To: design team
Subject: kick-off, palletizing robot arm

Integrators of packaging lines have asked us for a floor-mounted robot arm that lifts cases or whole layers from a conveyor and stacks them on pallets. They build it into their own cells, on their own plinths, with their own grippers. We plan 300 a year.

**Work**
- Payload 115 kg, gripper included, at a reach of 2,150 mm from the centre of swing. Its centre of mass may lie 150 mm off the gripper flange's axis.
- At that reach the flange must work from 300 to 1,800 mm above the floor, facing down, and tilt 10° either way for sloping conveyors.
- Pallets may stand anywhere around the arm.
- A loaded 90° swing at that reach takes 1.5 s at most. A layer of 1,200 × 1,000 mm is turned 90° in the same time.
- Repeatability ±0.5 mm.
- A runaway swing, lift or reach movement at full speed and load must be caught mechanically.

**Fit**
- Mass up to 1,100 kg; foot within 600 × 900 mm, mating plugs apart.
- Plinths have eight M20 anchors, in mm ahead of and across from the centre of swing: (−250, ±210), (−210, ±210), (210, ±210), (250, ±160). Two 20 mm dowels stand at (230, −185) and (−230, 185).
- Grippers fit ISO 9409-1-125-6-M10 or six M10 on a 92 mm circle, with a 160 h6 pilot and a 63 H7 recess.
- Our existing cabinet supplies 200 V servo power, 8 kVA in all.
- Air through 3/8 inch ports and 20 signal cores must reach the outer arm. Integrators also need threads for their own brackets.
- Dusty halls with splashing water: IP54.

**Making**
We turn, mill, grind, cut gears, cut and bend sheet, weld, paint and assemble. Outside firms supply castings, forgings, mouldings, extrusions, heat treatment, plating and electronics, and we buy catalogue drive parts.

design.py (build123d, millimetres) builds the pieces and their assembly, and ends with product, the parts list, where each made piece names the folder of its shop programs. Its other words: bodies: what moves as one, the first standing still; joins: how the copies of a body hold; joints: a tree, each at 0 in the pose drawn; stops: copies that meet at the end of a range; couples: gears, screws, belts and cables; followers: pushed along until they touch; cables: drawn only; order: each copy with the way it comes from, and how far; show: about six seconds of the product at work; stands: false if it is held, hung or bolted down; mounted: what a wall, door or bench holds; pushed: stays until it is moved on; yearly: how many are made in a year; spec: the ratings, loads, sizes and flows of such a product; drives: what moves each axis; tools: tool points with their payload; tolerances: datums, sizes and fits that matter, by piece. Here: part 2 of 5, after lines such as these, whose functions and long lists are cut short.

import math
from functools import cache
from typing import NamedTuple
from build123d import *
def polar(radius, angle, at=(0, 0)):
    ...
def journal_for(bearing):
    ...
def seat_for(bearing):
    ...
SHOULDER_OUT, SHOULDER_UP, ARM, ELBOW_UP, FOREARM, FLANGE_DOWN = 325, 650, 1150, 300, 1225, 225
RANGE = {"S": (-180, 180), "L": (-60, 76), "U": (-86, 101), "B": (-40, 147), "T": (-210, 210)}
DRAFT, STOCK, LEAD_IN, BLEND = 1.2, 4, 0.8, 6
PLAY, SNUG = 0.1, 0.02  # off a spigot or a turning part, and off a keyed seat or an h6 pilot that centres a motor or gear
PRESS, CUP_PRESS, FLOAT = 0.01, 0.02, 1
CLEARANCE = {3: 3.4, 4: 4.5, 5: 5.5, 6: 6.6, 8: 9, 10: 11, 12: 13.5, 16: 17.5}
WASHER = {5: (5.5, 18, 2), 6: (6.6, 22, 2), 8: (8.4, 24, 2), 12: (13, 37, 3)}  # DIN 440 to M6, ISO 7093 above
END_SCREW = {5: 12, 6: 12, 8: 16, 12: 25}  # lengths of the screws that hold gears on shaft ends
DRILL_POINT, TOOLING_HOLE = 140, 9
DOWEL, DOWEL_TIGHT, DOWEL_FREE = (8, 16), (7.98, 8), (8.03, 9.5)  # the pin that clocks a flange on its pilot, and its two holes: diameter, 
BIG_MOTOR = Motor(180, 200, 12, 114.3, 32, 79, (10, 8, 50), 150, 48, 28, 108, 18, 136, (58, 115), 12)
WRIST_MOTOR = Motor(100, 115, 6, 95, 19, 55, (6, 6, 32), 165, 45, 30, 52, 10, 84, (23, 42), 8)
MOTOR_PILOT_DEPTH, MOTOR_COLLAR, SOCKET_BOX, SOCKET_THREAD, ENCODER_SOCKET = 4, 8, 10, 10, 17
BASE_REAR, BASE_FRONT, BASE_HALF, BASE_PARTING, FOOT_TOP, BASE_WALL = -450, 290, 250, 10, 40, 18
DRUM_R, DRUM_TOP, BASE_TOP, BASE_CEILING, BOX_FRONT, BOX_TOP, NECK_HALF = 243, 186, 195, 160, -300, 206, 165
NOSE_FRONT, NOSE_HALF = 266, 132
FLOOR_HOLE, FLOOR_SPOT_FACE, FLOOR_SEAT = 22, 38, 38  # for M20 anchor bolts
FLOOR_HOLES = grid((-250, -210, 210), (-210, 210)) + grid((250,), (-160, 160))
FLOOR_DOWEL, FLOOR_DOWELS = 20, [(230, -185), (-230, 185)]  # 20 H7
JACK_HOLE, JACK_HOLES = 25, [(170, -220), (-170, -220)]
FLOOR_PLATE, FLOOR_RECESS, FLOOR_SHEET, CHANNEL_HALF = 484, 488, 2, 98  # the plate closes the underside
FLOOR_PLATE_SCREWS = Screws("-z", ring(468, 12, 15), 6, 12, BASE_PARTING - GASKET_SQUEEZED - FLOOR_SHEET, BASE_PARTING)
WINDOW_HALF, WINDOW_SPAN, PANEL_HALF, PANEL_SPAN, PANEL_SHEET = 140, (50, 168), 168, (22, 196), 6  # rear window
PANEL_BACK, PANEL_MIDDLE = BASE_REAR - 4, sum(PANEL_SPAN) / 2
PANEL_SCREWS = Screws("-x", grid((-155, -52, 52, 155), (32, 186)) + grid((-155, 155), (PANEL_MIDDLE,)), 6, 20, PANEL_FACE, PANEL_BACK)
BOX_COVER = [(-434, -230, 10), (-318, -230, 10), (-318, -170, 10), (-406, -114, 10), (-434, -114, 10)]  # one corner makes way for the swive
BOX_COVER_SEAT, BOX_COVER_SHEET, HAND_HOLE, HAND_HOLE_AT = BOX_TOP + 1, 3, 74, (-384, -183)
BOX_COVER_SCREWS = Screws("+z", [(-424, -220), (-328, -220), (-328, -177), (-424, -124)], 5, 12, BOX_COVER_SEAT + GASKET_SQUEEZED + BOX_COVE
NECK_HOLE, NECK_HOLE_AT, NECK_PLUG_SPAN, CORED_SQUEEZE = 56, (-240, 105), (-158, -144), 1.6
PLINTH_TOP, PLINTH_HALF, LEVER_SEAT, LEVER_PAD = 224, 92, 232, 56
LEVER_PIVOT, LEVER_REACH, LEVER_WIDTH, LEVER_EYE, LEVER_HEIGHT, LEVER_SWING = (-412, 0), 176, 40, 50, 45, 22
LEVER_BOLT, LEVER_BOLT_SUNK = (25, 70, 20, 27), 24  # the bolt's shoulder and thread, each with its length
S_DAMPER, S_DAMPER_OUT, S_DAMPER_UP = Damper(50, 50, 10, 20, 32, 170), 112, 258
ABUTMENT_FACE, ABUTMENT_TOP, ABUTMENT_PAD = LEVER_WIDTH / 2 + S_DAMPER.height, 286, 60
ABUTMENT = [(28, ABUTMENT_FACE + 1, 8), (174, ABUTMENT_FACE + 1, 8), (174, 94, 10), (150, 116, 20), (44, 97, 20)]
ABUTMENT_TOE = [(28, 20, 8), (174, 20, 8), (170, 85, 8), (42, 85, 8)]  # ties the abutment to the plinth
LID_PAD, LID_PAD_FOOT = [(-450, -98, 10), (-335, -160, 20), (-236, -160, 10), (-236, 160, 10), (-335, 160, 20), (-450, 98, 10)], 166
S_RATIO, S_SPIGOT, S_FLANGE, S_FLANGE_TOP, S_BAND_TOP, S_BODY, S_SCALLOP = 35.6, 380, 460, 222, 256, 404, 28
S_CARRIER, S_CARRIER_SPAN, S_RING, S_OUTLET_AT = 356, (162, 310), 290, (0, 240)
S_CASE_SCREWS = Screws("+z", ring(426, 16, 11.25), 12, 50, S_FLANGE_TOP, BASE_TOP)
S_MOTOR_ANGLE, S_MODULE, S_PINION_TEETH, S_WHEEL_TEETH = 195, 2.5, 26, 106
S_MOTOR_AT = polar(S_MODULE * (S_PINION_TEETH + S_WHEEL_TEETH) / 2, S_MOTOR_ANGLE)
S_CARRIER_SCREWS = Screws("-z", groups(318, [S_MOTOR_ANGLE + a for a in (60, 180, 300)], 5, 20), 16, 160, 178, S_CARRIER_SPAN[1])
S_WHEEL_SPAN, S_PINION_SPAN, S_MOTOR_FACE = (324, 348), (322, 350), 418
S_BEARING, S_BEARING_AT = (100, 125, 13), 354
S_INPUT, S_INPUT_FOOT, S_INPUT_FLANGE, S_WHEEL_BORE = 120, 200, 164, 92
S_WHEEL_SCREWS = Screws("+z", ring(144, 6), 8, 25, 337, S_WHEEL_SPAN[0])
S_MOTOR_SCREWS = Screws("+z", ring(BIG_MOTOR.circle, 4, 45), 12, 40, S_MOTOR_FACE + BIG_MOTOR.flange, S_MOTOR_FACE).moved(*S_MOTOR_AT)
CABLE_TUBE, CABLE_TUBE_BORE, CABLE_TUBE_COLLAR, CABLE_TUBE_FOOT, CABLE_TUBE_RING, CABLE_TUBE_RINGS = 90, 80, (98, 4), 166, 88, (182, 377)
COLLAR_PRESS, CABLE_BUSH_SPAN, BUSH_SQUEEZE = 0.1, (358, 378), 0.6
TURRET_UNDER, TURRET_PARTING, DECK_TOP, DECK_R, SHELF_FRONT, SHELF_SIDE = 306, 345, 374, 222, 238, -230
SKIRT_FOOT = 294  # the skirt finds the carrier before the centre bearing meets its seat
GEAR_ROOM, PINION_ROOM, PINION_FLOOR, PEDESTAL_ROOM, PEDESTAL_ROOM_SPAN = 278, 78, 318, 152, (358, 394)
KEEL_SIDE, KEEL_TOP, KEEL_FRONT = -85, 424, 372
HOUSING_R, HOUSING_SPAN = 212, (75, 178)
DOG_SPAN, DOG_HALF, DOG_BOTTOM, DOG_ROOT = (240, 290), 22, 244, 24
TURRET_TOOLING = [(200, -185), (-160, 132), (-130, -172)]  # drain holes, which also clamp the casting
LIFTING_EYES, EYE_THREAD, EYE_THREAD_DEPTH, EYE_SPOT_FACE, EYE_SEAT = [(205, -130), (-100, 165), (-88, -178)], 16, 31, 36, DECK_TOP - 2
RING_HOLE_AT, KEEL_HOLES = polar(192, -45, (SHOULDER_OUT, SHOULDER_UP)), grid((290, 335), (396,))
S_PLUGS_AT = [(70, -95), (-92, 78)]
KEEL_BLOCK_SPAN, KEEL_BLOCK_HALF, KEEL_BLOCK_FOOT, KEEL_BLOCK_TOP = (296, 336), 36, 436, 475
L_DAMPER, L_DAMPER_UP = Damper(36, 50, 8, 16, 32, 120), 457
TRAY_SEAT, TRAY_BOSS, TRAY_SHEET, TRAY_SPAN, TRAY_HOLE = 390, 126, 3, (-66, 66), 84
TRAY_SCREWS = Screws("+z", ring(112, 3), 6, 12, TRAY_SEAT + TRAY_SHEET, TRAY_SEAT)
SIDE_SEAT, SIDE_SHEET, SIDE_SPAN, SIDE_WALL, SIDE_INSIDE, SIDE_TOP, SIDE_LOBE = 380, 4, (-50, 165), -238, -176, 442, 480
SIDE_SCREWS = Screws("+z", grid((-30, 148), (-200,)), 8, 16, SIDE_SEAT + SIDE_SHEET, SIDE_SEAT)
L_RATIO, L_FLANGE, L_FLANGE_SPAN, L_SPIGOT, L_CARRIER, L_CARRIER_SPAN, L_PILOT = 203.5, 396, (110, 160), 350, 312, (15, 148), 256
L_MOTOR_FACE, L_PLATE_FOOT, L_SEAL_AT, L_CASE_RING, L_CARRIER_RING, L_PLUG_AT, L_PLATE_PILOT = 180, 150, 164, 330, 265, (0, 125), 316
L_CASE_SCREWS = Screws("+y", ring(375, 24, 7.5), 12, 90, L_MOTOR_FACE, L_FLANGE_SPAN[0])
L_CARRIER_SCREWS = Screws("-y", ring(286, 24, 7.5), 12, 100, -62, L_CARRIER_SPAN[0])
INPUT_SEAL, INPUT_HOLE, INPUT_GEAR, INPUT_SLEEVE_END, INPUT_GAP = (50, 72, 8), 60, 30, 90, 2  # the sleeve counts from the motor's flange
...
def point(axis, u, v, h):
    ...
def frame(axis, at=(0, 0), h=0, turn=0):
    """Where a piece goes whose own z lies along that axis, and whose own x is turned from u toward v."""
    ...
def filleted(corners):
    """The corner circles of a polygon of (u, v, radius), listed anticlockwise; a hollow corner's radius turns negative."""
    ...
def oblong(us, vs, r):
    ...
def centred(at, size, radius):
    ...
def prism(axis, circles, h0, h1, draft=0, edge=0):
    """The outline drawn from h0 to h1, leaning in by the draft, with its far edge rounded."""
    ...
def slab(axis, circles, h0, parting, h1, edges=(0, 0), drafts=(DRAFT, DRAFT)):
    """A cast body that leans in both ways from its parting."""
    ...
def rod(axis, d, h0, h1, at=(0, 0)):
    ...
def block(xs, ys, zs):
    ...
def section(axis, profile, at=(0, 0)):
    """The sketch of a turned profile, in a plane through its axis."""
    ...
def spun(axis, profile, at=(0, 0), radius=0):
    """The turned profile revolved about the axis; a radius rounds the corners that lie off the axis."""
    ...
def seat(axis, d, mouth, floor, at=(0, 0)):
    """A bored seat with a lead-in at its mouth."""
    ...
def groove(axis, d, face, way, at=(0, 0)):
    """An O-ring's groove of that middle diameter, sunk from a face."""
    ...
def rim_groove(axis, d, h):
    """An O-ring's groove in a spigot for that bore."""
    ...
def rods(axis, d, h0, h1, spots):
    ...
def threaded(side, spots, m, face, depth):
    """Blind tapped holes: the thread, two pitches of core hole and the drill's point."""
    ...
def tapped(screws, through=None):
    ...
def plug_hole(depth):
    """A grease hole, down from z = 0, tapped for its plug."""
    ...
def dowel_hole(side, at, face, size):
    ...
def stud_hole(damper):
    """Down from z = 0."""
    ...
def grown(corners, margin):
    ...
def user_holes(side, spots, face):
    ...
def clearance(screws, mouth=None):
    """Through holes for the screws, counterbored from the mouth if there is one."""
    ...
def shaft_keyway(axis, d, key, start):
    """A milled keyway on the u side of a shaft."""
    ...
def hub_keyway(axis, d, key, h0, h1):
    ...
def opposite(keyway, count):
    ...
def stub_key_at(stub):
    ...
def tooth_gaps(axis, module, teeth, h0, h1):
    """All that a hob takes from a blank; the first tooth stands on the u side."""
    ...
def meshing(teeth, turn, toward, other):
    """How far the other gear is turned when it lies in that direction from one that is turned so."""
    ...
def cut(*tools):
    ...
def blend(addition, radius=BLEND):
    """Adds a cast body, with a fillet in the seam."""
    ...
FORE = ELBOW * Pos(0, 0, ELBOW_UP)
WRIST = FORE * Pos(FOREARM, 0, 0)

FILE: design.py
B_MOTOR, T_MOTOR = (FORE * frame("+x", at, PLATE_BACK) for at in WRIST_MOTOR_AT.values())
B_ROTOR, T_ROTOR = (FORE * frame("+x", at, PLATE_BACK, meshing(WHEEL_TEETH[axis], 0, MOTOR_ANGLES[axis], PINION_TEETH[axis])) for axis, at in WRIST_MOTOR_AT.items())
SHAFTS, SHAFT_ENDS = FORE * frame("+x"), WRIST * frame("-x")
B_INPUT_SHAFT = WRIST * frame("-y", turn=180 / BIG_MITRE[1])
UPPER_TURN = 180 / MID_MITRE[1]
LOWER_TURN = meshing(UPPER_TEETH, UPPER_TURN, -90, LOWER_TEETH)
UPPER_CROSS = WRIST * frame("+y", turn=UPPER_TURN)
LOWER_CROSS = WRIST * frame("+y", (0, -CROSS_DROP), turn=LOWER_TURN)
T_INPUT_SHAFT = WRIST * frame("-z", h=-CROSS_DROP, turn=180 / SMALL_MITRE[1] - LOWER_TURN)

# The stop lever at each end of its swing, and the seat of the damper that it meets there
SWUNG = {way: Pos(*LEVER_PIVOT) * Rot(0, 0, way * LEVER_SWING) for way in (1, -1)}
S_DAMPERS = [at * frame("-y" if way > 0 else "+y", (S_DAMPER_OUT, S_DAMPER_UP), way * ABUTMENT_FACE) for way, at in SWUNG.items()]
L_DAMPERS = [frame(side, (ARM_PARTING, L_DAMPER_UP), face) for side, face in zip(("-x", "+x"), KEEL_BLOCK_SPAN)]

# Mouths of the grease holes, each in its own piece: every chamber has an inlet, and an outlet beyond its reducer or gears
S_PLUGS = [frame("+z", at, DECK_TOP) for at in S_PLUGS_AT]
S_OUTLET = frame("+y", S_OUTLET_AT, S_FLANGE / 2)
PLATE_PLUG = frame("+y", L_PLUG_AT, L_MOTOR_FACE)
HUB_PLUG = Rot(0, -HUB_PLUG_ANGLE, 0) * frame("+x", (HUB_PLUG_AT, 0), HUB_R)
HEAD_PLUG = frame("-y", HEAD_PLUG_AT, HEAD_NEAR)
RECESS_PLUG = frame("+y", U_PLUG_AT, U_MOTOR_FACE)
CASE_PLUG = Pos(0, 0, ELBOW_UP) * Rot(-CASE_PLUG_ANGLE, 0, 0) * frame("-y", (CASE_PLUG_AT, 0), -CASE_R)
DRAIN_PLUG = frame("-z", (DRAIN_AT, WRIST_MOTOR_AT["B"][0]), ELBOW_UP + WRIST_MOTOR_AT["B"][1] - PINION_BULGE)
WRIST_PLUG = frame("+x", WRIST_PLUG_AT, BLOCK_HALF)
COVER_PLUG = frame("+y", COVER_PLUG_AT, GEAR_COVER_AT + GEAR_COVER)
TONGUE_PLUG = frame("+z", h=TONGUE_R)
CHEEK_PLUG = frame("+x", CHEEK_PLUG_AT, NEAR_R)


# Castings: each is its skin less its room as it leaves the sand, and then machined


@cache
def base_skin():
    inner = BASE_HALF - 3
    foot = filleted([(-325, -BASE_HALF, 20), (BASE_FRONT, -BASE_HALF, 35), (BASE_FRONT, -150, 70), (272, -95, 70), (272, 95, 70), (BASE_FRONT, 150, 70), (BASE_FRONT, BASE_HALF, 35), (-325, BASE_HALF, 20)])
    box = filleted([(BASE_REAR, -inner, 14), (BOX_FRONT, -inner, 26), (BOX_FRONT, -NECK_HALF, 20), (-150, -NECK_HALF, 20), (-150, NECK_HALF, 20), (BOX_FRONT, NECK_HALF, 20), (BOX_FRONT, inner, 26), (BASE_REAR, inner, 14)])
    with BuildPart() as skin:
        add(slab("z", foot, -STOCK, BASE_PARTING, FOOT_TOP, (0, 5)))
        blend(prism("z", box, BASE_PARTING, BOX_TOP, DRAFT, 8), 4)
        blend(prism("z", [(0, 0, DRUM_R)], BASE_PARTING, DRUM_TOP, DRAFT, 5), 4)
        blend(prism("z", oblong((120, NOSE_FRONT), (-NOSE_HALF, NOSE_HALF), 16), BASE_PARTING, DRUM_TOP - 4, DRAFT, 8), 4)
        add(prism("z", [(0, 0, S_FLANGE / 2 + 2)], DRUM_TOP - 10, BASE_TOP + STOCK, DRAFT))
        blend(prism("z", oblong((-400, -246), (-PLINTH_HALF, PLINTH_HALF), 16), BOX_TOP - 10, PLINTH_TOP, 5, 3), 4)
        add(prism("z", [(*LEVER_PIVOT, LEVER_PAD / 2 + 2)], BOX_TOP - 10, LEVER_SEAT + STOCK, 3))
        for way, swung in SWUNG.items():
            for corners, top in ((ABUTMENT, ABUTMENT_TOP), (ABUTMENT_TOE, PLINTH_TOP)):
                add(swung * prism("z", filleted([(u, way * v, r) for u, v, r in corners[::way]]), BOX_TOP - 10, top, DRAFT, 4))
            add(swung * prism("z", centred((S_DAMPER_OUT, way * (ABUTMENT_FACE + 4)), (ABUTMENT_PAD, 18), 4), BOX_TOP - 10, ABUTMENT_TOP - 1, DRAFT))
        add(prism("x", oblong((-PANEL_HALF, PANEL_HALF), PANEL_SPAN, 12), PANEL_BACK - STOCK, BASE_REAR + 10))  # rim of the rear window
        add([prism("z", boss, BOX_TOP - 5, BOX_COVER_SEAT + STOCK, 5) for boss in (grown(BOX_COVER, 2), [(*BASE_EARTH_AT, BASE_EARTH_BOSS / 2 - 2)])])
        cut([prism("z", [(x, -BASE_HALF - 8, r)], BASE_PARTING, h, -DRAFT) for x, r in ((-200, 20), (-118, 17)) for h in (FOOT_TOP + 1, -STOCK - 1)])
    return skin.part


@cache
def base_room():
    """What the core leaves hollow."""
    inner = BASE_HALF - 3 - BASE_WALL
    with BuildPart() as room:
        add(prism("z", [(0, 0, DRUM_R - BASE_WALL)], -STOCK - 1, BASE_CEILING, DRAFT, 10))
        cut([Rot(0, 0, a) * prism("z", oblong((180, 260), (-8, 8), 7), BASE_PARTING + 5, BASE_CEILING + 1) for a in (45, 90, 135, 225, 270, 315)])  # ribs
        add(rod("z", S_SPIGOT - 2 * STOCK, BASE_CEILING - 5, BOX_TOP + 1))
        add(prism("z", oblong((170, NOSE_FRONT - BASE_WALL - 3), (BASE_WALL + 2 - NOSE_HALF, NOSE_HALF - BASE_WALL - 2), 12), 32, BASE_CEILING - 6, DRAFT, 8))
        add(slab("z", oblong((BASE_REAR + BASE_WALL, BOX_FRONT - BASE_WALL), (-inner, inner), 14), 26, 40, BOX_TOP - BASE_WALL, (8, 8)))
        add(prism("x", oblong((-138, 138), (27, BASE_CEILING - 12), 14), BOX_FRONT - 2 * BASE_WALL, -150))
        add(prism("x", oblong((-140, 140), (100, BOX_TOP - BASE_WALL - 1), 14), BOX_FRONT - 2 * BASE_WALL, -256, 0, 8))
        cut(prism("z", filleted(LID_PAD), BOX_TOP - BASE_WALL + 1, LID_PAD_FOOT, 20, 6))
        add(rod("y", NECK_HOLE, -NECK_HALF - 5, -100, NECK_HOLE_AT))
        add(prism("x", oblong((-WINDOW_HALF, WINDOW_HALF), WINDOW_SPAN, 14), PANEL_BACK - STOCK - 1, BASE_REAR + BASE_WALL + 6))
    return room.part


def make_base():
    with BuildPart() as base:
        add(base_skin())
        cut(base_room())
        cut(block((-340, 300), (-260, 260), (-10, 0)), block((-340, 300), (-CHANNEL_HALF, CHANNEL_HALF), (-10, BASE_PARTING)), rod("z", FLOOR_RECESS, -10, BASE_PARTING))
        cut(rod("z", S_FLANGE + 12, BASE_TOP, BOX_TOP + 5), block((PANEL_BACK - 10, PANEL_BACK), (-BASE_HALF, BASE_HALF), (0, BOX_TOP)))
        cut(seat("z", S_SPIGOT, BASE_TOP, BASE_CEILING - 1))
        cut(prism("z", grown(BOX_COVER, 4), BOX_COVER_SEAT, BOX_COVER_SEAT + 10), rod("z", HAND_HOLE, BOX_TOP - BASE_WALL - 2, BOX_COVER_SEAT, HAND_HOLE_AT), tapped(BOX_COVER_SCREWS))
        cut(rods("z", FLOOR_SPOT_FACE, FLOOR_SEAT, FOOT_TOP + 1, FLOOR_HOLES))
        cut(rods("z", FLOOR_HOLE, -1, FOOT_TOP, FLOOR_HOLES), rods("z", FLOOR_DOWEL, -1, FOOT_TOP + 1, FLOOR_DOWELS), rods("z", JACK_HOLE, -1, FOOT_TOP + 1, JACK_HOLES))
        cut(tapped(S_CASE_SCREWS), tapped(FLOOR_PLATE_SCREWS), tapped(PANEL_SCREWS), rod("x", CLEARANCE[EARTH_SCREW.m], PANEL_BACK, PANEL_BACK + EARTH_POCKET, PANEL_EARTH_AT))
        cut(rod("z", LEVER_PAD + 6, LEVER_SEAT, LEVER_SEAT + 10, LEVER_PIVOT), rod("z", LEVER_BOLT[0], LEVER_SEAT - LEVER_BOLT_SUNK, LEVER_SEAT, LEVER_PIVOT))
        cut(threaded("+z", [LEVER_PIVOT], LEVER_BOLT[2], LEVER_SEAT - LEVER_BOLT_SUNK, LEVER_BOLT[3] + 4))
        cut([swung * block((S_DAMPER_OUT - ABUTMENT_PAD, S_DAMPER_OUT + ABUTMENT_PAD), (way * (ABUTMENT_FACE - 10), way * ABUTMENT_FACE), (LEVER_SEAT - 2, ABUTMENT_TOP)) for way, swung in SWUNG.items()])
        cut([at * stud_hole(S_DAMPER) for at in S_DAMPERS])
        cut(rod("z", BASE_EARTH_BOSS, BOX_COVER_SEAT, BOX_COVER_SEAT + 10, BASE_EARTH_AT), tapped(EARTH_SCREW.moved(*BASE_EARTH_AT, BOX_COVER_SEAT)))
    return base.part


@cache
def turret_skin():
    mx, my = S_MOTOR_AT
    pedestal = oblong((mx - 100, mx + 100), (my - 100, my + 100), 32)
    deck = [pedestal[0], (-75, SHELF_SIDE + 60, 60), (SHELF_FRONT - 32, SHELF_SIDE + 32, 32), (SHELF_FRONT - 60, 20, 60), (0, 0, DECK_R), pedestal[3]]
    neck = [(20, 352, 40), (262, 412, 100), (SHOULDER_OUT, SHOULDER_UP, HOUSING_R), (-25, 590, -140), (-50, 365, 22)]
    keel = filleted([(170, 313, 12), (312, 313, 80), (KEEL_FRONT, 385, 50), (KEEL_FRONT, KEEL_TOP, 12), (240, KEEL_TOP, 30), (170, 355, 12)])
    with BuildPart() as skin:
        add(slab("z", deck, TURRET_UNDER + 5, TURRET_PARTING, DECK_TOP, (0, 6), (36, DRAFT)))
        blend(prism("z", [(0, 0, S_CARRIER / 2 + 16)], TURRET_UNDER + 10, SKIRT_FOOT - STOCK, 5))
        blend(prism("z", [(u, v, r - 5) for u, v, r in pedestal], TURRET_PARTING + 5, S_MOTOR_FACE + STOCK, DRAFT))
        add(prism("z", [(0, 0, TRAY_BOSS / 2 + 1)], DECK_TOP - 5, TRAY_SEAT + STOCK, 5))
        add(prism("z", oblong((-80, -48), (-28, 28), 4), DECK_TOP - 5, TRAY_SEAT + STOCK, 5))  # web from that boss to the pedestal
        blend(prism("z", oblong(SIDE_SPAN, (-220, -180), 12), DECK_TOP - 5, SIDE_SEAT + STOCK, 5), 4)
        add(prism("y", filleted([(-80, 360, 0), (55, 360, 0), (-55, 412, 15), (-80, 412, 0)]), -72, -136))  # ramp of the pedestal
        add(prism("y", neck, *HOUSING_SPAN, 0, 9))
        add(prism("y", keel, HOUSING_SPAN[0] + 10, KEEL_SIDE, 0, 9))
        blend(prism("z", oblong((KEEL_BLOCK_SPAN[0] - STOCK - 1, KEEL_BLOCK_SPAN[1] + STOCK + 1), (-KEEL_BLOCK_HALF, KEEL_BLOCK_HALF), 8), KEEL_TOP - 5, KEEL_BLOCK_TOP + STOCK, DRAFT), 10)
        blend(prism("z", oblong(DOG_SPAN, (-DOG_HALF - 3, DOG_HALF + 3), 10), TURRET_PARTING - 5, DOG_BOTTOM, 2, 4), DOG_ROOT)
    return skin.part


@cache
def turret_gear_room():
    """The gears' grease chamber."""
    with BuildPart() as room:
        add(prism("z", [(0, 0, GEAR_ROOM / 2 + 1)], SKIRT_FOOT - STOCK - 1, S_BEARING_AT, DRAFT, 3))
        add(prism("z", [(*S_MOTOR_AT, PINION_ROOM / 2)], S_MOTOR_FACE + STOCK + 1, PINION_FLOOR, 0, 2))
        add(rod("z", CABLE_TUBE - 2 * STOCK, S_BEARING_AT - 5, TRAY_SEAT + STOCK + 1))
        add(prism("z", [(*S_MOTOR_AT, PEDESTAL_ROOM / 2)], *PEDESTAL_ROOM_SPAN, 0, 10))
    return room.part


@cache
def turret_pockets():
    """For the shoulder reducer, and in the neck and keel."""
    (near, far), centre, land = (HOUSING_SPAN[0] - 1, HOUSING_SPAN[1] + 1), (SHOULDER_OUT, SHOULDER_UP), L_FLANGE_SPAN[0] + STOCK
    round_ring = (*centre, -HOUSING_R - 2)
    with BuildPart() as room:
        revolve(section("y", [(0, near), (L_SPIGOT - 2 * STOCK, near), (L_SPIGOT - 2 * STOCK, land), (L_FLANGE - 7, land), (L_FLANGE - 7, far), (0, far)], centre), Axis(point("y", *centre, 0), (0, 1, 0)))
        add(prism("y", [(4, 392, 14), (206, 392, 14), (206, 456, 12), round_ring, (135, 534, 7), (-25, 590, -162)], far, 98, 0, 5))
        add(prism("y", [(254, 354, 16), (300, 368, 18), (362, 428, 8), round_ring, (250, 435, 12)], far, 98, 0, 5))
        add(prism("y", [(266, 368, 33), (335, 390, 13)], 110, KEEL_SIDE + 22, 0, 6))
    return room.part


def make_turret():
    centre, bearing_top, across = (SHOULDER_OUT, SHOULDER_UP), S_BEARING_AT + S_BEARING[2] + FLOAT, (-KEEL_BLOCK_HALF - STOCK, KEEL_BLOCK_HALF + STOCK)
    with BuildPart() as turret:
        add(turret_skin())
        cut(turret_gear_room(), turret_pockets())
        cut(rod("z", S_CARRIER + 44, SKIRT_FOOT - 10, SKIRT_FOOT), seat("z", S_CARRIER, SKIRT_FOOT, S_CARRIER_SPAN[1]), tapped(S_CARRIER_SCREWS))
        cut(seat("z", seat_for(S_BEARING), S_BEARING_AT, bearing_top), rod("z", S_BEARING[1] - 9, S_BEARING_AT, bearing_top + 2))
        cut(rod("z", TRAY_BOSS, TRAY_SEAT, TRAY_SEAT + 10), seat("z", CABLE_TUBE_COLLAR[0], TRAY_SEAT, TRAY_SEAT - CABLE_TUBE_COLLAR[1]))
        cut(seat("z", CABLE_TUBE, TRAY_SEAT - CABLE_TUBE_COLLAR[1], S_BEARING_AT), tapped(TRAY_SCREWS))
        cut(rod("z", 270, S_MOTOR_FACE, S_MOTOR_FACE + 10, S_MOTOR_AT), seat("z", BIG_MOTOR.pilot, S_MOTOR_FACE, S_MOTOR_FACE - MOTOR_PILOT_DEPTH, S_MOTOR_AT), tapped(S_MOTOR_SCREWS))
        cut(block((SIDE_SPAN[0] - 5, SIDE_SPAN[1] + 5), (-225, -175), (SIDE_SEAT, SIDE_SEAT + 10)), tapped(SIDE_SCREWS), tapped(TURRET_EARTH_SCREW))
        cut([block((face, face + way * 10), across, (KEEL_BLOCK_FOOT, KEEL_BLOCK_TOP + 10)) for way, face in zip((-1, 1), KEEL_BLOCK_SPAN)])
        cut(block(KEEL_BLOCK_SPAN, across, (KEEL_BLOCK_TOP, KEEL_BLOCK_TOP + 10)), rod("x", L_DAMPER.m, *KEEL_BLOCK_SPAN, (ARM_PARTING, L_DAMPER_UP)))
        cut(seat("y", L_FLANGE + 1, HOUSING_SPAN[1], L_FLANGE_SPAN[0], centre), seat("y", L_SPIGOT, L_FLANGE_SPAN[0], HOUSING_SPAN[0] - 1, centre), tapped(L_CASE_SCREWS.moved(*centre)))
        cut(rods("z", TOOLING_HOLE, TURRET_UNDER - 10, DECK_TOP + 1, TURRET_TOOLING), [mouth * plug_hole(DECK_TOP - S_BEARING_AT + 1) for mouth in S_PLUGS])
        cut(rods("z", EYE_SPOT_FACE, EYE_SEAT, DECK_TOP + 2, LIFTING_EYES), threaded("+z", LIFTING_EYES, EYE_THREAD, EYE_SEAT, EYE_THREAD_DEPTH), user_holes("-y", [RING_HOLE_AT], HOUSING_SPAN[0]))
        cut(user_holes("-y", KEEL_HOLES, KEEL_SIDE))
    return turret.part


def arm_body(inset, ends):
    """The lower arm's side outline, cranked across its width and rounded; ends are its circles at the shoulder and at the elbow."""
    front = [(half + r, z, -r) for half, z, r in ARM_WAIST]
    side = [*ends[0], *((u, v, r - inset) for u, v, r in front), *ends[1], *((-u, v, r - inset) for u, v, r in front[::-1])]
    body = slab("y", side, -140, ARM_PARTING, 115) & prism("x", [(u, v, r - inset) for u, v, r in filleted(ARM_CRANK)], -200, 200)
    body = body.solids()[0]
    for way, radius in ((-1, 21 - inset * 0.7), (1, 10)):
        faces = [f for f in body.faces() if f.normal_at().Y * way > 0.8]
        edges = [e for f in faces for e in f.edges()]
        body = body.fillet(radius, [e for e in edges if sum(e.is_same(other) for other in edges) == 1])
    return body


@cache
def arm_skin():
    with BuildPart() as skin:
        add(arm_body(0, ([(0, 0, HUB_R)], [(0, ARM, HEAD_R)])))
        blend(prism("y", [(0, 0, HUB_DISC_R + 1)], ARM_NEAR + 4, HUB_DISC_FACE, 4, 3))
        blend(prism("y", oblong(PAD_SPAN, PAD_HEIGHT, 14), ARM_NEAR + 2, PAD_FACE - STOCK, 4))
        for way, face, end in zip((-1, 1), KEEL_BLOCK_SPAN, RANGE["L"]):
            lug = filleted([(face - SHOULDER_OUT + way * (L_DAMPER.height + u), z, r) for u, z, r in LUG[::way]])
            blend(Rot(0, -end - way * OVERRUN, 0) * slab("y", lug, ARM_PARTING - LUG_HALF, ARM_PARTING, ARM_PARTING + LUG_HALF, (3, 3)))
        add(prism("y", centred(SHANK_PAD_AT, SHANK_PAD, 8), ARM_NEAR + 2, SHANK_PAD_FACE, 10, 1))
        blend(prism("y", filleted(STOP_BOSS), HEAD_FAR - 4, STOP_BOSS_SPAN[1], DRAFT, 3), 4)
    return skin.part


@cache
def arm_room():
    """The core of the shank, with the windows that carry it."""
    ends = [(-93, 225, 30), (93, 225, 30)], [(80, 968, 28), (-80, 968, 28)]
    with BuildPart() as room:
        add(arm_body(ARM_WALL, ends))
        add(prism("y", [(-136, 108, 8), (0, 0, 5 - HUB_R), (136, 108, 8), (106, 232, 16), (-106, 232, 16)], ARM_FAR - ARM_WALL - 2, ARM_NEAR + ARM_WALL + 4, 0, 6))
        add(prism("y", [(-104, ARM - 132, 14), (-93, 962, 14), (93, 962, 14), (104, ARM - 132, 14), (0, ARM, -HEAD_R)], HEAD_FAR - ARM_WALL - 2, HEAD_NEAR + 8, 0, 8))
        cut(prism("y", oblong(PAD_SPAN, PAD_HEIGHT, 14), PAD_FACE, PAD_FACE + 26, 20), prism("x", [(*BUFFER_AT, 32)], BUFFER_FACE + 13, BUFFER_FACE - 34, 10))
        add(prism("y", centred(SHANK_PAD_AT, [size + 6 for size in SHANK_PAD], 8), ARM_NEAR + ARM_WALL + 2, SHANK_PAD_FACE + ARM_WALL + 2, 10))  # keeps the wall even behind the small pad
        add([prism("y", [(0, z, ARM_WINDOW_R) for z in span], 20, 110) for span in ARM_WINDOWS])
        add(rod("y", CORE_HOLE, -135, -60, CORE_HOLE_AT))
    return room.part


@cache
def arm_cups():
    """The hollows that take the two reducers and the lower buffer."""
    hub = [(0, HUB_FLOOR), (L_PILOT - 10, HUB_FLOOR), (L_PILOT - 6, L_CARRIER_SPAN[0] + STOCK), (L_CARRIER - 7, L_CARRIER_SPAN[0] + STOCK), (L_CARRIER - 4, ARM_FAR + 20), (0, ARM_FAR + 20)]
    land = U_CARRIER_SPAN[0] + STOCK
    head = [(0, -62), (140, -62), (146, land), (U_CARRIER + 14, land), (U_CARRIER + 18, -54), (2 * (HEAD_R - ARM_WALL) - 2, -54), (2 * (HEAD_R - ARM_WALL) + 2, HEAD_FAR + 20), (0, HEAD_FAR + 20)]
    return [spun("y", hub, radius=5), spun("y", head, (0, ARM), 4), rod("x", BUFFER_POCKET, BUFFER_FACE, HUB_R, BUFFER_AT)]


def kidney_outline(middle, width=KIDNEY_WIDTH):
    with BuildSketch(Plane.XZ.offset(-U_CARRIER_SCREWS.seat)) as slot:
        SlotArc(Edge.make_circle(KIDNEY_CIRCLE / 2, start_angle=middle - 2 * KIDNEY_STEP, end_angle=middle + 2 * KIDNEY_STEP), width)
    return Pos(0, 0, ARM) * slot.sketch.face().outer_wire()


def kidney(middle):
    return Solid.extrude(Face(kidney_outline(middle)), (0, -60, 0))

def make_lower_arm():
    head = U_CARRIER_SCREWS.moved(0, ARM)
    with BuildPart() as arm:
        add(arm_skin())
        cut(arm_room(), arm_cups())
        cut(rod("y", L_CARRIER + 2, L_CARRIER_SPAN[0], ARM_FAR + 1))
        cut(seat("y", L_PILOT, L_CARRIER_SPAN[0], L_CARRIER_SPAN[0] - HUB_SEAT), seat("y", U_CARRIER, U_CARRIER_SPAN[0] + 4, U_CARRIER_SPAN[0], (0, ARM)))
        cut(block((-120, 110), (PAD_FACE - 10, PAD_FACE), (PAD_HEIGHT[0] - 5, PAD_HEIGHT[1] + 5)), [rod("y", d, PAD_FACE, PAD_FACE + depth, EYE_AT) for d, depth in EYE])
        cut([kidney(middle) for middle in KIDNEYS])
        cut(clearance(L_CARRIER_SCREWS, HUB_DISC_FACE - 1), clearance(head), tapped(POST_SCREWS))
        cut(frame("+x", BUFFER_AT, BUFFER_FACE) * stud_hole(BUFFER), rods("y", TOOLING_HOLE, -130, 110, ARM_TOOLING))
        cut(block((TOP_BUFFER_FACE - 10, TOP_BUFFER_FACE), (STOP_BOSS_SPAN[0], STOP_BOSS_SPAN[1] + 1), (ARM - 245, ARM - 165)), frame("-x", TOP_BUFFER_AT, TOP_BUFFER_FACE) * stud_hole(BUFFER))
        cut(user_holes("-y", HEAD_HOLES, HEAD_NEAR), user_holes("-y", SHANK_PAD_HOLES, SHANK_PAD_FACE))
        cut(HUB_PLUG * plug_hole(HUB_R - L_PILOT / 2 + 7), HEAD_PLUG * plug_hole(24))
    return arm.part


@cache
def elbow_skin():
    near, far = ELBOW_SPAN
    web = [(0, 0, ELBOW_R), (128, 186, 166), (238, 325, 52), (168, 325, 52), (90, 186, -26)]
    case = [(near, ELBOW_UP, CASE_R + 1), (0, ELBOW_UP, CASE_R)]
    (y, z), back, low, high = WRIST_MOTOR_AT["B"], PLATE_BACK - 6, ELBOW_UP - 133, ELBOW_UP + 130
    plate = filleted([(back + 12, low, 7), (PLATE_FRONT, low, 7), (PLATE_FRONT, high, 7), (back, high, 7), (back, low + 13, 7)])
    with BuildPart() as skin:
        add(prism("y", web, near, far, 1.5, 17))
        cut(prism("z", filleted([(-200, RIM_TOP, 0), (-85, RIM_TOP, 30), (-35, far + 5, 0), (-200, far + 5, 0)]), -200, 200))  # the rim is lower behind the motor
        add(prism("x", case, PLATE_FRONT - 8, CASE_FRONT - 8))
        add(rod("x", 2 * CASE_R - 1, CASE_FRONT - 12, CASE_FRONT + STOCK, (0, ELBOW_UP)))
        add(prism("x", [(y, ELBOW_UP + z, PINION_BULGE)], PLATE_FRONT - 8, 250, 0, 8))
        add(slab("y", plate, -PLATE_HALF, near, PLATE_HALF, (3, 3), (1, 1)))
        add(slab("y", oblong(SADDLE_SPAN, (ELBOW_UP + 80, SADDLE_TOP), 8), -SADDLE_HALF, near, SADDLE_HALF, (5, 5)))
        cut([prism("y", oblong((SADDLE_SPAN[0] + SADDLE_RIB, SADDLE_SPAN[1] - SADDLE_RIB), (SADDLE_FLOOR, SADDLE_TOP + 20), 6), near, way * (SADDLE_HALF + 1), -DRAFT) for way in (-1, 1)])
        add(Rot(0, TOP_STOP, 0) * prism("y", filleted(HORN), near, HORN_SIDE, DRAFT, 3))
        add([prism("y", centred(at, WEB_PAD, 8), far - 10, WEB_PAD_FACE, 5, 2) for at in WEB_PADS])
        blend(prism("y", oblong(*STOP_LUG, 7), near + 2, STOP_LUG_END, DRAFT, 3), 3)
        blend(prism("y", [(*at, USER_PANEL_R + 3) for at in USER_PANEL_AT], far - 45, USER_PANEL_SEAT + STOCK, 2))
        add(prism("y", oblong(LEDGE_SPAN, LEDGE_HEIGHT, 4), near + 30, LEDGE_END - STOCK))
        add(prism("y", [LEDGE_BOSS], 5 - PLATE_HALF, LEDGE_END - STOCK))
    return skin.part


@cache
def elbow_gear_room():
    with BuildPart() as room:
        add(prism("x", [(0, ELBOW_UP, CASE_BORE / 2 - STOCK)], CASE_FRONT + 20, GEAR_FLOOR, 0, 4))
        add([prism("x", [(y, ELBOW_UP + z, PINION_HOLE[axis] / 2 + 3)], GEAR_FLOOR + 1, 238, 0, 6) for axis, (y, z) in WRIST_MOTOR_AT.items()])
    return room.part


@cache
def elbow_pockets():
    """For the reducer, the motor and the user's cables."""
    near, far = ELBOW_SPAN
    floor, flange = U_SEAT_FLOOR - STOCK, U_FLANGE_SPAN[1] - STOCK
    cup = [(0, U_WALL), (U_WALL_DISH, U_WALL), (U_WALL_DISH + 12, floor), (U_SPIGOT - 9, floor), (U_SPIGOT - 7, flange), (U_FLANGE - 7, flange), (U_FLANGE - 5, near - 20), (0, near - 20)]
    with BuildPart() as recess:
        add(prism("y", [(0, 0, MOTOR_RECESS_R + 3)], far + 30, U_MOTOR_FACE + STOCK, 1.5, 4))
    foot, heel, round_ring = (170, 10, 9), (108, 128, 9), (0, 0, 2 - ELBOW_R)
    with BuildPart() as hollow:
        add(prism("y", [foot, (228, 112, 20), (244, 152, 22), (146, 158, 16), heel, round_ring], WEB_STEP + 20, near + WEB_WALL, 0, 6))
        add(prism("y", [foot, (128, 186, 140), (238, 325, 26), (166, 325, 26), (90, 186, -48), heel, round_ring], WEB_STEP, far - WEB_WALL, 0, 6))
        add(prism("y", [(*at, USER_PANEL_R - 16) for at in USER_PANEL_AT], USER_PANEL_SEAT + 10, far - 2 * WEB_WALL, 2))
    return [spun("y", cup, radius=4), recess.part, hollow.part]


def make_elbow_housing():
    up, motors = (0, ELBOW_UP), {axis: (y, ELBOW_UP + z) for axis, (y, z) in WRIST_MOTOR_AT.items()}
    with BuildPart() as housing:
        add(elbow_skin())
        cut(elbow_gear_room(), elbow_pockets())
        cut(rod("y", U_FLANGE + 2, ELBOW_SPAN[0], U_FLANGE_SPAN[1]), seat("y", U_SPIGOT, U_FLANGE_SPAN[1], U_SEAT_FLOOR), tapped(U_CASE_SCREWS))
        cut(rod("y", 2 * MOTOR_RECESS_R - 6, U_MOTOR_FACE, U_MOTOR_FACE + 10), seat("y", BIG_MOTOR.pilot, U_MOTOR_FACE, U_MOTOR_FACE - MOTOR_PILOT_DEPTH))
        cut(seat("y", INPUT_SEAL[1], U_MOTOR_FACE - MOTOR_PILOT_DEPTH, U_SEAL_AT), rod("y", INPUT_HOLE, U_WALL - 1, U_SEAL_AT), tapped(U_MOTOR_SCREWS))
        cut(rod("x", 260, CASE_FRONT, CASE_FRONT + 10, up), seat("x", CASE_BORE, CASE_FRONT, CASE_FRONT - CASE_PILOT - 2, up), tapped(FOREARM_SCREWS.moved(*up)))
        cut(Pos(0, 0, ELBOW_UP) * dowel_hole("+x", FOREARM_DOWEL_AT, CASE_FRONT, DOWEL_TIGHT))
        cut(seat("x", seat_for(T_BEARING), GEAR_FLOOR, T_BEARING_FLOOR, up), rod("x", T_BEARING[1] - 7, T_BEARING_FLOOR - 2, T_BEARING_FLOOR, up))
        cut(block((PLATE_BACK - 10, PLATE_BACK), (-140, 140), WRIST_MOTOR_FACE), tapped(WRIST_MOTOR_SCREWS.moved(*up)))
        for axis, at in motors.items():
            cut(seat("x", WRIST_MOTOR.pilot, PLATE_BACK, PLATE_BACK + MOTOR_PILOT_DEPTH, at), rod("x", PINION_HOLE[axis], PLATE_BACK, GEAR_FLOOR + 4, at))
        cut(rod("y", WEB_COVER + 2, ELBOW_SPAN[0] - 1, WEB_COVER_SEAT, WEB_COVER_AT), rod("y", WEB_HOLE, WEB_COVER_SEAT, ELBOW_SPAN[0] + WEB_WALL + 2, WEB_COVER_AT), tapped(WEB_COVER_SCREWS))
        cut(user_holes("-y", CASE_HOLES, -CASE_R), user_holes("+y", WEB_PAD_HOLES, WEB_PAD_FACE), user_holes("+z", [CASE_TOP_HOLE], ELBOW_UP + CASE_R))
        cut(block((150, 300), (USER_PANEL_SEAT, USER_PANEL_SEAT + 10), (40, 270)), tapped(USER_PANEL_SCREWS), rod("x", USER_WAY, 100, 150, USER_WAY_AT))
        cut(block((LEDGE_SPAN[0] - 5, PLATE_FRONT), (LEDGE_END - 10, LEDGE_END), (150, 220)), tapped(BRACKET_SCREWS))
        cut(rods("x", TOOLING_HOLE, PLATE_BACK - 10, PLATE_FRONT + 1, ELBOW_TOOLING), rods("y", TOOLING_HOLE, -SADDLE_HALF - 1, ELBOW_SPAN[1] + 1, ELBOW_CROSS_HOLES))
        cut(CASE_PLUG * plug_hole(CASE_R - CASE_BORE / 2 + 6), RECESS_PLUG * plug_hole(U_MOTOR_FACE - U_SEAT_FLOOR + 1), DRAIN_PLUG * plug_hole(16))
    return housing.part


@cache
def forearm_skin():
    (start, end), root, pilot = BELL_SPAN, CASE_FRONT + 34, CASE_FRONT - CASE_PILOT
    profile = [(0, REAR_BEARING_AT - 6), (96, REAR_BEARING_AT - 3), (110, pilot - 3), (CASE_BORE + 8, pilot), (CASE_BORE + 8, CASE_FRONT - STOCK), (FOREARM_FLANGE, CASE_FRONT - 2.5),
               (FOREARM_FLANGE, FOREARM_SCREWS.seat + 3), (FOREARM_COLLAR - 8, FOREARM_SCREWS.seat + 5), (FOREARM_COLLAR - 10, root), (FOREARM_ROOT + 12, root + 4), (FOREARM_ROOT, root + 16),
               (FOREARM_ROOT - 2, FLAT_END + 20), (FOREARM_TIP, start - 40), (BELL, start), (BELL, end + 3), (0, end + 8)]
    with BuildPart() as skin:
        add(spun("x", profile, radius=3))
        for angle in (FLAT_TILT, 180 - FLAT_TILT):
            cut(frame("x", turn=angle) * prism("y", filleted([(FLAT_DEPTH, root + 14, 6), (110, root + 4, 0), (110, FLAT_END + 50, 0), (FLAT_DEPTH, FLAT_END, 20)]), -60, 60))
        add(slab("z", oblong(SIDE_PAD_SPAN, (-SIDE_PAD_FACE, SIDE_PAD_FACE), 4), -SIDE_PAD_HALF, 0, SIDE_PAD_HALF, (3, 3)))
        add(prism("z", oblong(*TOP_PAD, 6), 0, TOP_PAD_FACE, DRAFT, 2))
    return skin.part


@cache
def forearm_room():
    (start, end), lip = BELL_SPAN, TUBE_SEAL_LIP
    return spun("x", [(0, REAR_BEARING_AT - 20), (lip, REAR_BEARING_AT - 20), (lip, CASE_FRONT - 2), (FOREARM_BORE + 16, CASE_FRONT + 8), (FOREARM_BORE + 16, CASE_FRONT + 18), (FOREARM_BORE, CASE_FRONT + 36), (FOREARM_BORE, start - 35), (BELL - 32, start + 5), (BELL - 32, end - 50),
                      (ADAPTER_PILOT - 8, end - 28), (ADAPTER_PILOT - 8, end + 20), (0, end + 20)], radius=6)


def make_forearm():
    end, pilot = BELL_SPAN[1], CASE_FRONT - CASE_PILOT
    with BuildPart() as forearm:
        add(forearm_skin())
        cut(forearm_room())
        cut(spun("x", [(CASE_BORE - SNUG - 4, pilot - 1), (CASE_BORE - SNUG, pilot + 1), (CASE_BORE - SNUG, CASE_FRONT), (FOREARM_FLANGE + 2, CASE_FRONT), (FOREARM_FLANGE + 2, pilot - 1)]))
        cut(rod("x", 110, REAR_BEARING_AT - 10, REAR_BEARING_AT), seat("x", seat_for(REAR_BEARING), REAR_BEARING_AT, REAR_BEARING_AT + REAR_BEARING[2] + FLOAT))
        cut(seat("x", TUBE_SEAL[1], REAR_BEARING_AT + REAR_BEARING[2] + FLOAT, TUBE_SEALS_AT[0] + TUBE_SEAL[2]))
        cut(rod("x", BELL + 2, end, end + 10), seat("x", ADAPTER_PILOT, end, end - ADAPTER_SPIGOT - 1))
        cut(rod("x", FOREARM_FLANGE + 2, FOREARM_SCREWS.seat, FOREARM_SCREWS.seat + 6) - rod("x", FOREARM_COLLAR, CASE_FRONT, end))
        cut(groove("x", FOREARM_RING, CASE_FRONT, 1), clearance(FOREARM_SCREWS), tapped(ADAPTER_SCREWS))
        cut(prism("x", FOREARM_DOWEL_SLOT, CASE_FRONT, CASE_FRONT + DOWEL_FREE[1]), dowel_hole("+x", ADAPTER_DOWEL_AT, end, DOWEL_TIGHT))
        cut(user_holes("-y", SIDE_PAD_HOLES, -SIDE_PAD_FACE), user_holes("+y", SIDE_PAD_HOLES, SIDE_PAD_FACE), user_holes("+z", TOP_PAD_HOLES, TOP_PAD_FACE))
    return forearm.part


@cache
def tongue_skin():
    back, foot = TONGUE_BACK, polar(50, 270 + RANGE["B"][0], (THROAT_END, -THROAT))
    throat = filleted([(*foot, 0), (0, foot[1], 0), (0, -THROAT, 0), (THROAT_END, -THROAT, 4)])
    with BuildPart() as skin:
        add(spun("x", [(0, back - 8), (ADAPTER_BOSS, back - 3), (ADAPTER_BOSS, back + 14), (2 * NECK_R + 14, back + 34), (2 * NECK_R, back + 52), (2 * NECK_R, -10), (0, -10)], radius=3))
        cut([prism("y", throat, 0, way * ADAPTER_BOSS / 2, -DRAFT) for way in (1, -1)])
        add(slab("y", [(0, 0, TONGUE_R)], -TONGUE_HALF - 3, 0, TONGUE_HALF + 3))
        add(slab("y", oblong(NECK_PAD[0], (NECK_R - 12, NECK_PAD_TOP), 3), NECK_PAD[1][0], 0, NECK_PAD[1][1], (2, 2)))
    return skin.part


@cache
def tongue_room():
    return prism("x", [(0, 0, TONGUE_BORE / 2 - STOCK)], TONGUE_BACK - 20, TONGUE_BORE_END - 2, 0, 3).fuse(prism("y", [(0, 0, TONGUE_ROOM / 2 - STOCK)], -TONGUE_HALF - 20, TONGUE_ROOM_END - STOCK, 0, 3))


def make_wrist_base():
    screws = TONGUE_SCREWS
    with BuildPart() as tongue:
        add(tongue_skin())
        cut(tongue_room())
        cut([block((TONGUE_FLAT, 80), (way * TONGUE_HALF, way * 70), (-80, 80)) for way in (1, -1)], rod("x", ADAPTER_BOSS + 2, TONGUE_BACK - 10, TONGUE_BACK))
        cut(seat("x", seat_for(FRONT_BEARING), TONGUE_BACK, -TUBE_MITRE_SPAN[1]), rod("x", TONGUE_BORE, TONGUE_BACK, TONGUE_BORE_END))
        cut(seat("y", TONGUE_ROOM, -TONGUE_HALF, TONGUE_ROOM_END), seat("y", HUB_SPIGOT, TONGUE_HALF, TONGUE_ROOM_END - 1))
        cut(clearance(screws), rods("x", TONGUE_SCALLOP, screws.seat, screws.seat + 30, screws.spots), tapped(B_CARRIER_SCREWS), tapped(HUB_SCREWS, TONGUE_ROOM_END - 1))
        cut(groove("y", HUB_RING, TONGUE_HALF, -1), dowel_hole("-x", TONGUE_DOWEL_AT, TONGUE_BACK, DOWEL_FREE), TONGUE_PLUG * plug_hole(TONGUE_R - TONGUE_ROOM / 2 + 2))
        cut(user_holes("+z", NECK_PAD_HOLES, NECK_PAD_TOP))
    return tongue.part


def far_outline(inset=0):
    return [(0, 0, FAR_R - inset), (0, -CROSS_DROP, LOBE_R - inset)]


def gear_pocket():
    return [(0, 0, MODULE * (UPPER_TEETH + 5) / 2), (0, -CROSS_DROP, MODULE * (LOWER_TEETH + 5) / 2)]


@cache
def yoke_skin():
    near = [(0, 0, NEAR_R - 2), (-BLOCK_HALF - 38, -118, -40), (-BLOCK_HALF + 10, -135, 8), (BLOCK_HALF - 10, -135, 8), (BLOCK_HALF + 38, -118, -40)]
    apex = -(NECK_R + 3) / math.cos(math.radians(GABLE))
    eave = apex - BLOCK_HALF * math.tan(math.radians(GABLE))
    gable = filleted([(-BLOCK_HALF, BLOCK_BOTTOM - STOCK, 3), (BLOCK_HALF, BLOCK_BOTTOM - STOCK, 3), (BLOCK_HALF, eave, 6), (0, apex - 1, 40), (-BLOCK_HALF, eave, 6)])
    throat = Rot(0, RANGE["B"][0], 0) * block((-2 * NEAR_R, 0), (-CHEEK_GAP, CHEEK_GAP), (-THROAT - THROAT_GAP, 0))
    with BuildPart() as skin:
        add(prism("y", gable, -BLOCK_SIDE, BLOCK_SIDE))
        blend(prism("y", [(0, 0, NEAR_R + 1)], -CHEEK_GAP, NEAR_FACE - STOCK, DRAFT))
        cut(throat)
        add(prism("y", oblong((-CREST_HALF, CREST_HALF), (NEAR_R - 20, CREST_TOP + 1), 4), -CHEEK_GAP, NEAR_FACE - STOCK, DRAFT))
        add(prism("y", near, -CHEEK_GAP - 1, -BLOCK_SIDE + 1))
        add(prism("y", far_outline(-1), FAR_INSIDE, FAR_FACE + STOCK, DRAFT))
        add(prism("y", [(0, 0, 61), (0, -100, 68)], FAR_INSIDE + 2, CHEEK_GAP, 0, 3) & block((-80, 80), (0, 100), (-130, 80)))
    return skin.part


@cache
def yoke_room():
    near = [(0, NEAR_FACE - 20), (B_RECESS - 7, NEAR_FACE - 20), (B_RECESS - 9, B_FLANGE_SPAN[1] - STOCK), (B_SPIGOT - 7, B_FLANGE_SPAN[1] - STOCK), (B_SPIGOT - 9, -CHEEK_GAP + 1), (0, -CHEEK_GAP + 1)]
    cross = (0, -CROSS_DROP)
    chamber = spun("y", [(0, -52), (CROSS_LIP + 2, -52), (CROSS_LIP + 2, 20), (CROSS_CORE, 26), (CROSS_CORE, CHEEK_FLOOR + 4), (0, CHEEK_FLOOR + 4)], cross, 3).fuse(rod("z", T_CHAMBER - 8, BLOCK_BOTTOM - 20, -CROSS_DROP))
    return [spun("y", near), chamber, rod("y", HUB_SEAL[1] - 10, CHEEK_GAP - 1, CHEEK_FLOOR + 1), prism("y", [(u, v, r - 2) for u, v, r in gear_pocket()], FAR_FACE + 10, CHEEK_FLOOR, 1.5, 2)]


def make_wrist_body():
    cross = (0, -CROSS_DROP)
    with BuildPart() as yoke:
        add(yoke_skin())
        cut(yoke_room())
        cut(block((-130, 130), (NEAR_FACE - 10, NEAR_FACE), (-170, 130)), block((-130, 130), (FAR_FACE, FAR_FACE + 10), (-170, 130)), block((-130, 130), (-BLOCK_SIDE - 1, BLOCK_SIDE + 1), (-170, BLOCK_BOTTOM)))
        cut(seat("y", B_RECESS, NEAR_FACE, B_FLANGE_SPAN[1]), seat("y", B_SPIGOT, B_FLANGE_SPAN[1], -CHEEK_GAP + 1), tapped(B_CASE_SCREWS), tapped(COVER_SCREWS))
        cut(prism("y", gear_pocket(), FAR_FACE, CHEEK_FLOOR), seat("y", seat_for(HUB_BEARING), CHEEK_FLOOR, HUB_BEARING_FLOOR), seat("y", HUB_SEAL[1], HUB_BEARING_FLOOR, HUB_SEAL_AT), tapped(GEAR_COVER_SCREWS))
        cut(seat("y", seat_for(CROSS_BEARING), CHEEK_FLOOR, CROSS_BEARINGS_AT[0], cross), rod("y", CROSS_LIP, STUB_SPAN[0], CHEEK_FLOOR, cross), rod("y", CROSS_GROOVE[0], CROSS_CLIP_AT, CROSS_CLIP_AT + CROSS_GROOVE[1], cross))
        cut(seat("z", T_SPIGOT, BLOCK_BOTTOM, BLOCK_BOTTOM + 5), rod("z", T_CHAMBER, BLOCK_BOTTOM, -CROSS_DROP), tapped(T_CASE_SCREWS))
        cut(WRIST_PLUG * plug_hole(BLOCK_HALF - 10), CHEEK_PLUG * plug_hole(NEAR_R - B_RECESS / 2 + 1), rods("y", CHEEK_TOOLING_HOLE, NEAR_FACE, -CHEEK_GAP, CHEEK_TOOLING))
        cut(user_holes("-y", BLOCK_HOLES, -BLOCK_SIDE))
    return yoke.part




def tip(module, teeth):
    return module * (teeth + 2)


def washer_recess(motor):
    return WASHER[motor.screw][1] + 2


def pinion(motor, module, teeth, span, sleeve):
    """A pinion on a motor's shaft, measured from the motor's flange; a screw and washer hold it against the shaft's collar."""
    (start, end), recess, floor = span, washer_recess(motor), motor.reach + END_GAP
    nose = [(recess, end, 0.5), (recess, floor)] if end > floor else [(sleeve, end), (sleeve, floor, 0.5)]
    with BuildPart() as gear:
        revolve(section("z", [(motor.shaft, MOTOR_COLLAR, 0.5), (sleeve, MOTOR_COLLAR, 0.5), (sleeve, start), (tip(module, teeth), start, 0.8), (tip(module, teeth), end, 0.8), *nose, (motor.shaft, floor)]), Axis.Z)
        cut(tooth_gaps("z", module, teeth, start, end), hub_keyway("z", motor.shaft, motor.key, MOTOR_COLLAR, max(end, floor)))
    return gear.part


def pinion_span(axis):
    return WHEEL_SPAN[axis][0] - 1 - PLATE_BACK, WHEEL_SPAN[axis][1] + 1 - PLATE_BACK


def swivel_pinion_span():
    return [S_MOTOR_FACE - z for z in S_PINION_SPAN[::-1]]


def make_swivel_pinion():
    return pinion(BIG_MOTOR, S_MODULE, S_PINION_TEETH, swivel_pinion_span(), 50)


def make_pitch_pinion():
    return pinion(WRIST_MOTOR, MODULE, PINION_TEETH["B"], pinion_span("B"), 34)


def make_roll_pinion():
    return pinion(WRIST_MOTOR, MODULE, PINION_TEETH["T"], pinion_span("T"), 34)


def make_centre_gear():
    (low, high), outside, journal = S_WHEEL_SPAN, tip(S_MODULE, S_WHEEL_TEETH), journal_for(S_BEARING)
    top = S_BEARING_AT + S_BEARING[2]
    with BuildPart() as gear:
        revolve(section("z", [(S_INPUT, low, LEAD_IN), (outside, low, 1), (outside, high, 1), (journal + 6, high), (journal + 6, S_BEARING_AT),
                              (journal, S_BEARING_AT), (journal, top, LEAD_IN), (S_WHEEL_BORE, top, 0.5), (S_WHEEL_BORE, low + 4), (S_INPUT, low + 4)]), Axis.Z)
        cut(tooth_gaps("z", S_MODULE, S_WHEEL_TEETH, low, high), clearance(S_WHEEL_SCREWS, high + 1))
    return gear.part


def make_cable_tube():
    outside, (collar, height) = CABLE_TUBE - PLAY, CABLE_TUBE_COLLAR
    with BuildPart() as tube:
        revolve(section("z", [(CABLE_TUBE_BORE, CABLE_TUBE_FOOT, 2), (outside, CABLE_TUBE_FOOT, 1), (outside, TRAY_SEAT - height), (collar + COLLAR_PRESS, TRAY_SEAT - height, 0.3), (collar + COLLAR_PRESS, TRAY_SEAT, 0.5), (CABLE_TUBE_BORE, TRAY_SEAT, 2)]), Axis.Z)
        cut([rim_groove("z", CABLE_TUBE, z) for z in CABLE_TUBE_RINGS])
    return tube.part


def make_pitch_wheel():
    """A cup that reaches back over the roll wheel's hub, so that the pinion sits close to its motor; it is keyed to the tube."""
    (start, end), teeth, bore = WHEEL_SPAN["B"], WHEEL_TEETH["B"], REAR_BEARING[0]
    outside = tip(MODULE, teeth)
    with BuildPart() as gear:
        revolve(section("z", [(outside - 28, start), (outside, start, 0.8), (outside, end, 0.8), (outside - 14, end), (88, end + 16), (88, B_WHEEL_HUB + 10, 2), (56, B_WHEEL_HUB + 10), (56, REAR_BEARING_AT - 3),
                              (bore + 8, REAR_BEARING_AT), (bore, REAR_BEARING_AT, 0.5), (bore, B_WHEEL_HUB, 0.5), (76, B_WHEEL_HUB), (76, end + 10), (outside - 28, start + 8)]), Axis.Z)
        cut(tooth_gaps("z", MODULE, teeth, start, end), hub_keyway("z", bore, TUBE_KEY, B_WHEEL_HUB, REAR_BEARING_AT))
    return gear.part


def make_roll_wheel():
    """Its teeth lie between its own ball bearing and the needle bearing in the tube's rear end."""
    (start, end), teeth, journal, bore, hub = WHEEL_SPAN["T"], WHEEL_TEETH["T"], journal_for(T_BEARING), UPPER_STUB.d, ROLL_WHEEL_HUB
    shoulder, front, floor, outside = T_BEARING_AT + T_BEARING[2], SHAFT_SHOULDERS[0], SHAFT_SHOULDERS[0] - STUB_LENGTH, tip(MODULE, teeth)
    with BuildPart() as gear:
        revolve(section("z", [(ROLL_WHEEL_WAY, T_BEARING_AT), (journal, T_BEARING_AT, LEAD_IN), (journal, shoulder), (hub, shoulder), (hub, start), (outside, start, 0.8), (outside, end, 0.8),
                              (hub, end), (hub, front, 1), (bore, front, 0.5), (bore, floor), (ROLL_WHEEL_WAY, floor)]), Axis.Z)
        cut(tooth_gaps("z", MODULE, teeth, start, end), opposite(hub_keyway("z", bore, STUB_KEY, floor, front), UPPER_STUB.keys))
    return gear.part

def make_drive_tube():
    (start, end), (root, width), journal, keyed_seat, cup = TUBE_SPAN, TUBE_GROOVE, journal_for(REAR_BEARING), REAR_BEARING[0] - SNUG, seat_for(NEEDLE)
    rear, front, land, ball = REAR_BEARING_AT + REAR_BEARING[2], FRONT_BEARING_AT, TUBE_SEAL[0], seat_for(SHAFT_BEARING)
    floors = SHAFT_SEALS_AT[0] + SHAFT_SEAL[2], SHAFT_SEALS_AT[1]
    outside = [(journal, start, LEAD_IN), (journal, rear), (land - 1.2, rear), (land, rear + 1.5), (land, rear + TUBE_SEAL_LAND), (TUBE, rear + TUBE_SEAL_LAND), (TUBE, front - TUBE_SEAL_LAND), (land, front - TUBE_SEAL_LAND),
               (land, front - 1.5), (land - 1.2, front), (journal, front), (journal, front + FRONT_BEARING[2]), (keyed_seat, front + FRONT_BEARING[2]), (keyed_seat, end, LEAD_IN)]
    inside = [(ball, end, 0.5), (ball, SHAFT_BEARING_AT), (cup, SHAFT_BEARING_AT, 0.5), (cup, floors[1]), (TUBE_BORE, floors[1]), (TUBE_BORE, floors[0]), (cup, floors[0]), (cup, start, 0.5)]
    with BuildPart() as tube:
        revolve(section("z", outside + inside), Axis.Z)
        cut(rod("z", SHAFT_CLIP_GROOVE[0], SHAFT_CLIP_AT, SHAFT_CLIP_AT + SHAFT_CLIP_GROOVE[1]))
        cut(rod("z", TUBE, B_WHEEL_HUB - width, B_WHEEL_HUB) - rod("z", root, start, rear), [shaft_keyway("z", REAR_BEARING[0], TUBE_KEY, at) for at in TUBE_KEYS_AT])
    return tube.part


def make_drive_shaft():
    (rear, front), stub, length, m = SHAFT_SHOULDERS, UPPER_STUB.d - SNUG, STUB_LENGTH - END_GAP, UPPER_STUB.screw
    journal = journal_for(SHAFT_BEARING)
    with BuildPart() as shaft:
        revolve(section("z", [(0, rear - length), (stub, rear - length, 0.5), (stub, rear), (SHAFT - 1.4, rear), (SHAFT, rear + 1.8), (SHAFT, SHAFT_BEARING_AT, 0.3), (journal, SHAFT_BEARING_AT),
                              (journal, front - 2), (stub, front - END_GAP), (stub, front + length, 0.5), (0, front + length)]), Axis.Z)
        cut(*[opposite(shaft_keyway("z", UPPER_STUB.d, STUB_KEY, at), UPPER_STUB.keys) for at in SHAFT_KEYS_AT])
        cut(threaded("-z", [(0, 0)], m, rear - length, END_SCREW[m]), threaded("+z", [(0, 0)], m, front + length, END_SCREW[m]))
    return shaft.part


def cross_shaft(stub):
    start, shoulder, end = stub.span[0] + END_GAP, stub.span[1], CROSS_END - END_GAP
    d, journal, keyed_seat = stub.d - SNUG, journal_for(CROSS_BEARING), CROSS_BEARING[0] - SNUG
    with BuildPart() as shaft:
        revolve(section("z", [(0, start), (d, start, 0.5), (d, shoulder), (journal, shoulder, 0.5), (journal, CROSS_CLIP_AT), (keyed_seat, CROSS_CLIP_AT), (keyed_seat, end, 0.5), (0, end)]), Axis.Z)
        cut(opposite(shaft_keyway("z", stub.d, stub.key, stub_key_at(stub)), stub.keys), opposite(shaft_keyway("z", CROSS_BEARING[0], CROSS_KEY, CROSS_KEY_AT), stub.keys))
        cut(threaded("-z", [(0, 0)], stub.screw, start, END_SCREW[stub.screw]), threaded("+z", [(0, 0)], 8, end, END_SCREW[8]))
    return shaft.part


def make_upper_cross_shaft():
    return cross_shaft(UPPER_STUB)


def make_cross_shaft():
    return cross_shaft(LOWER_STUB)
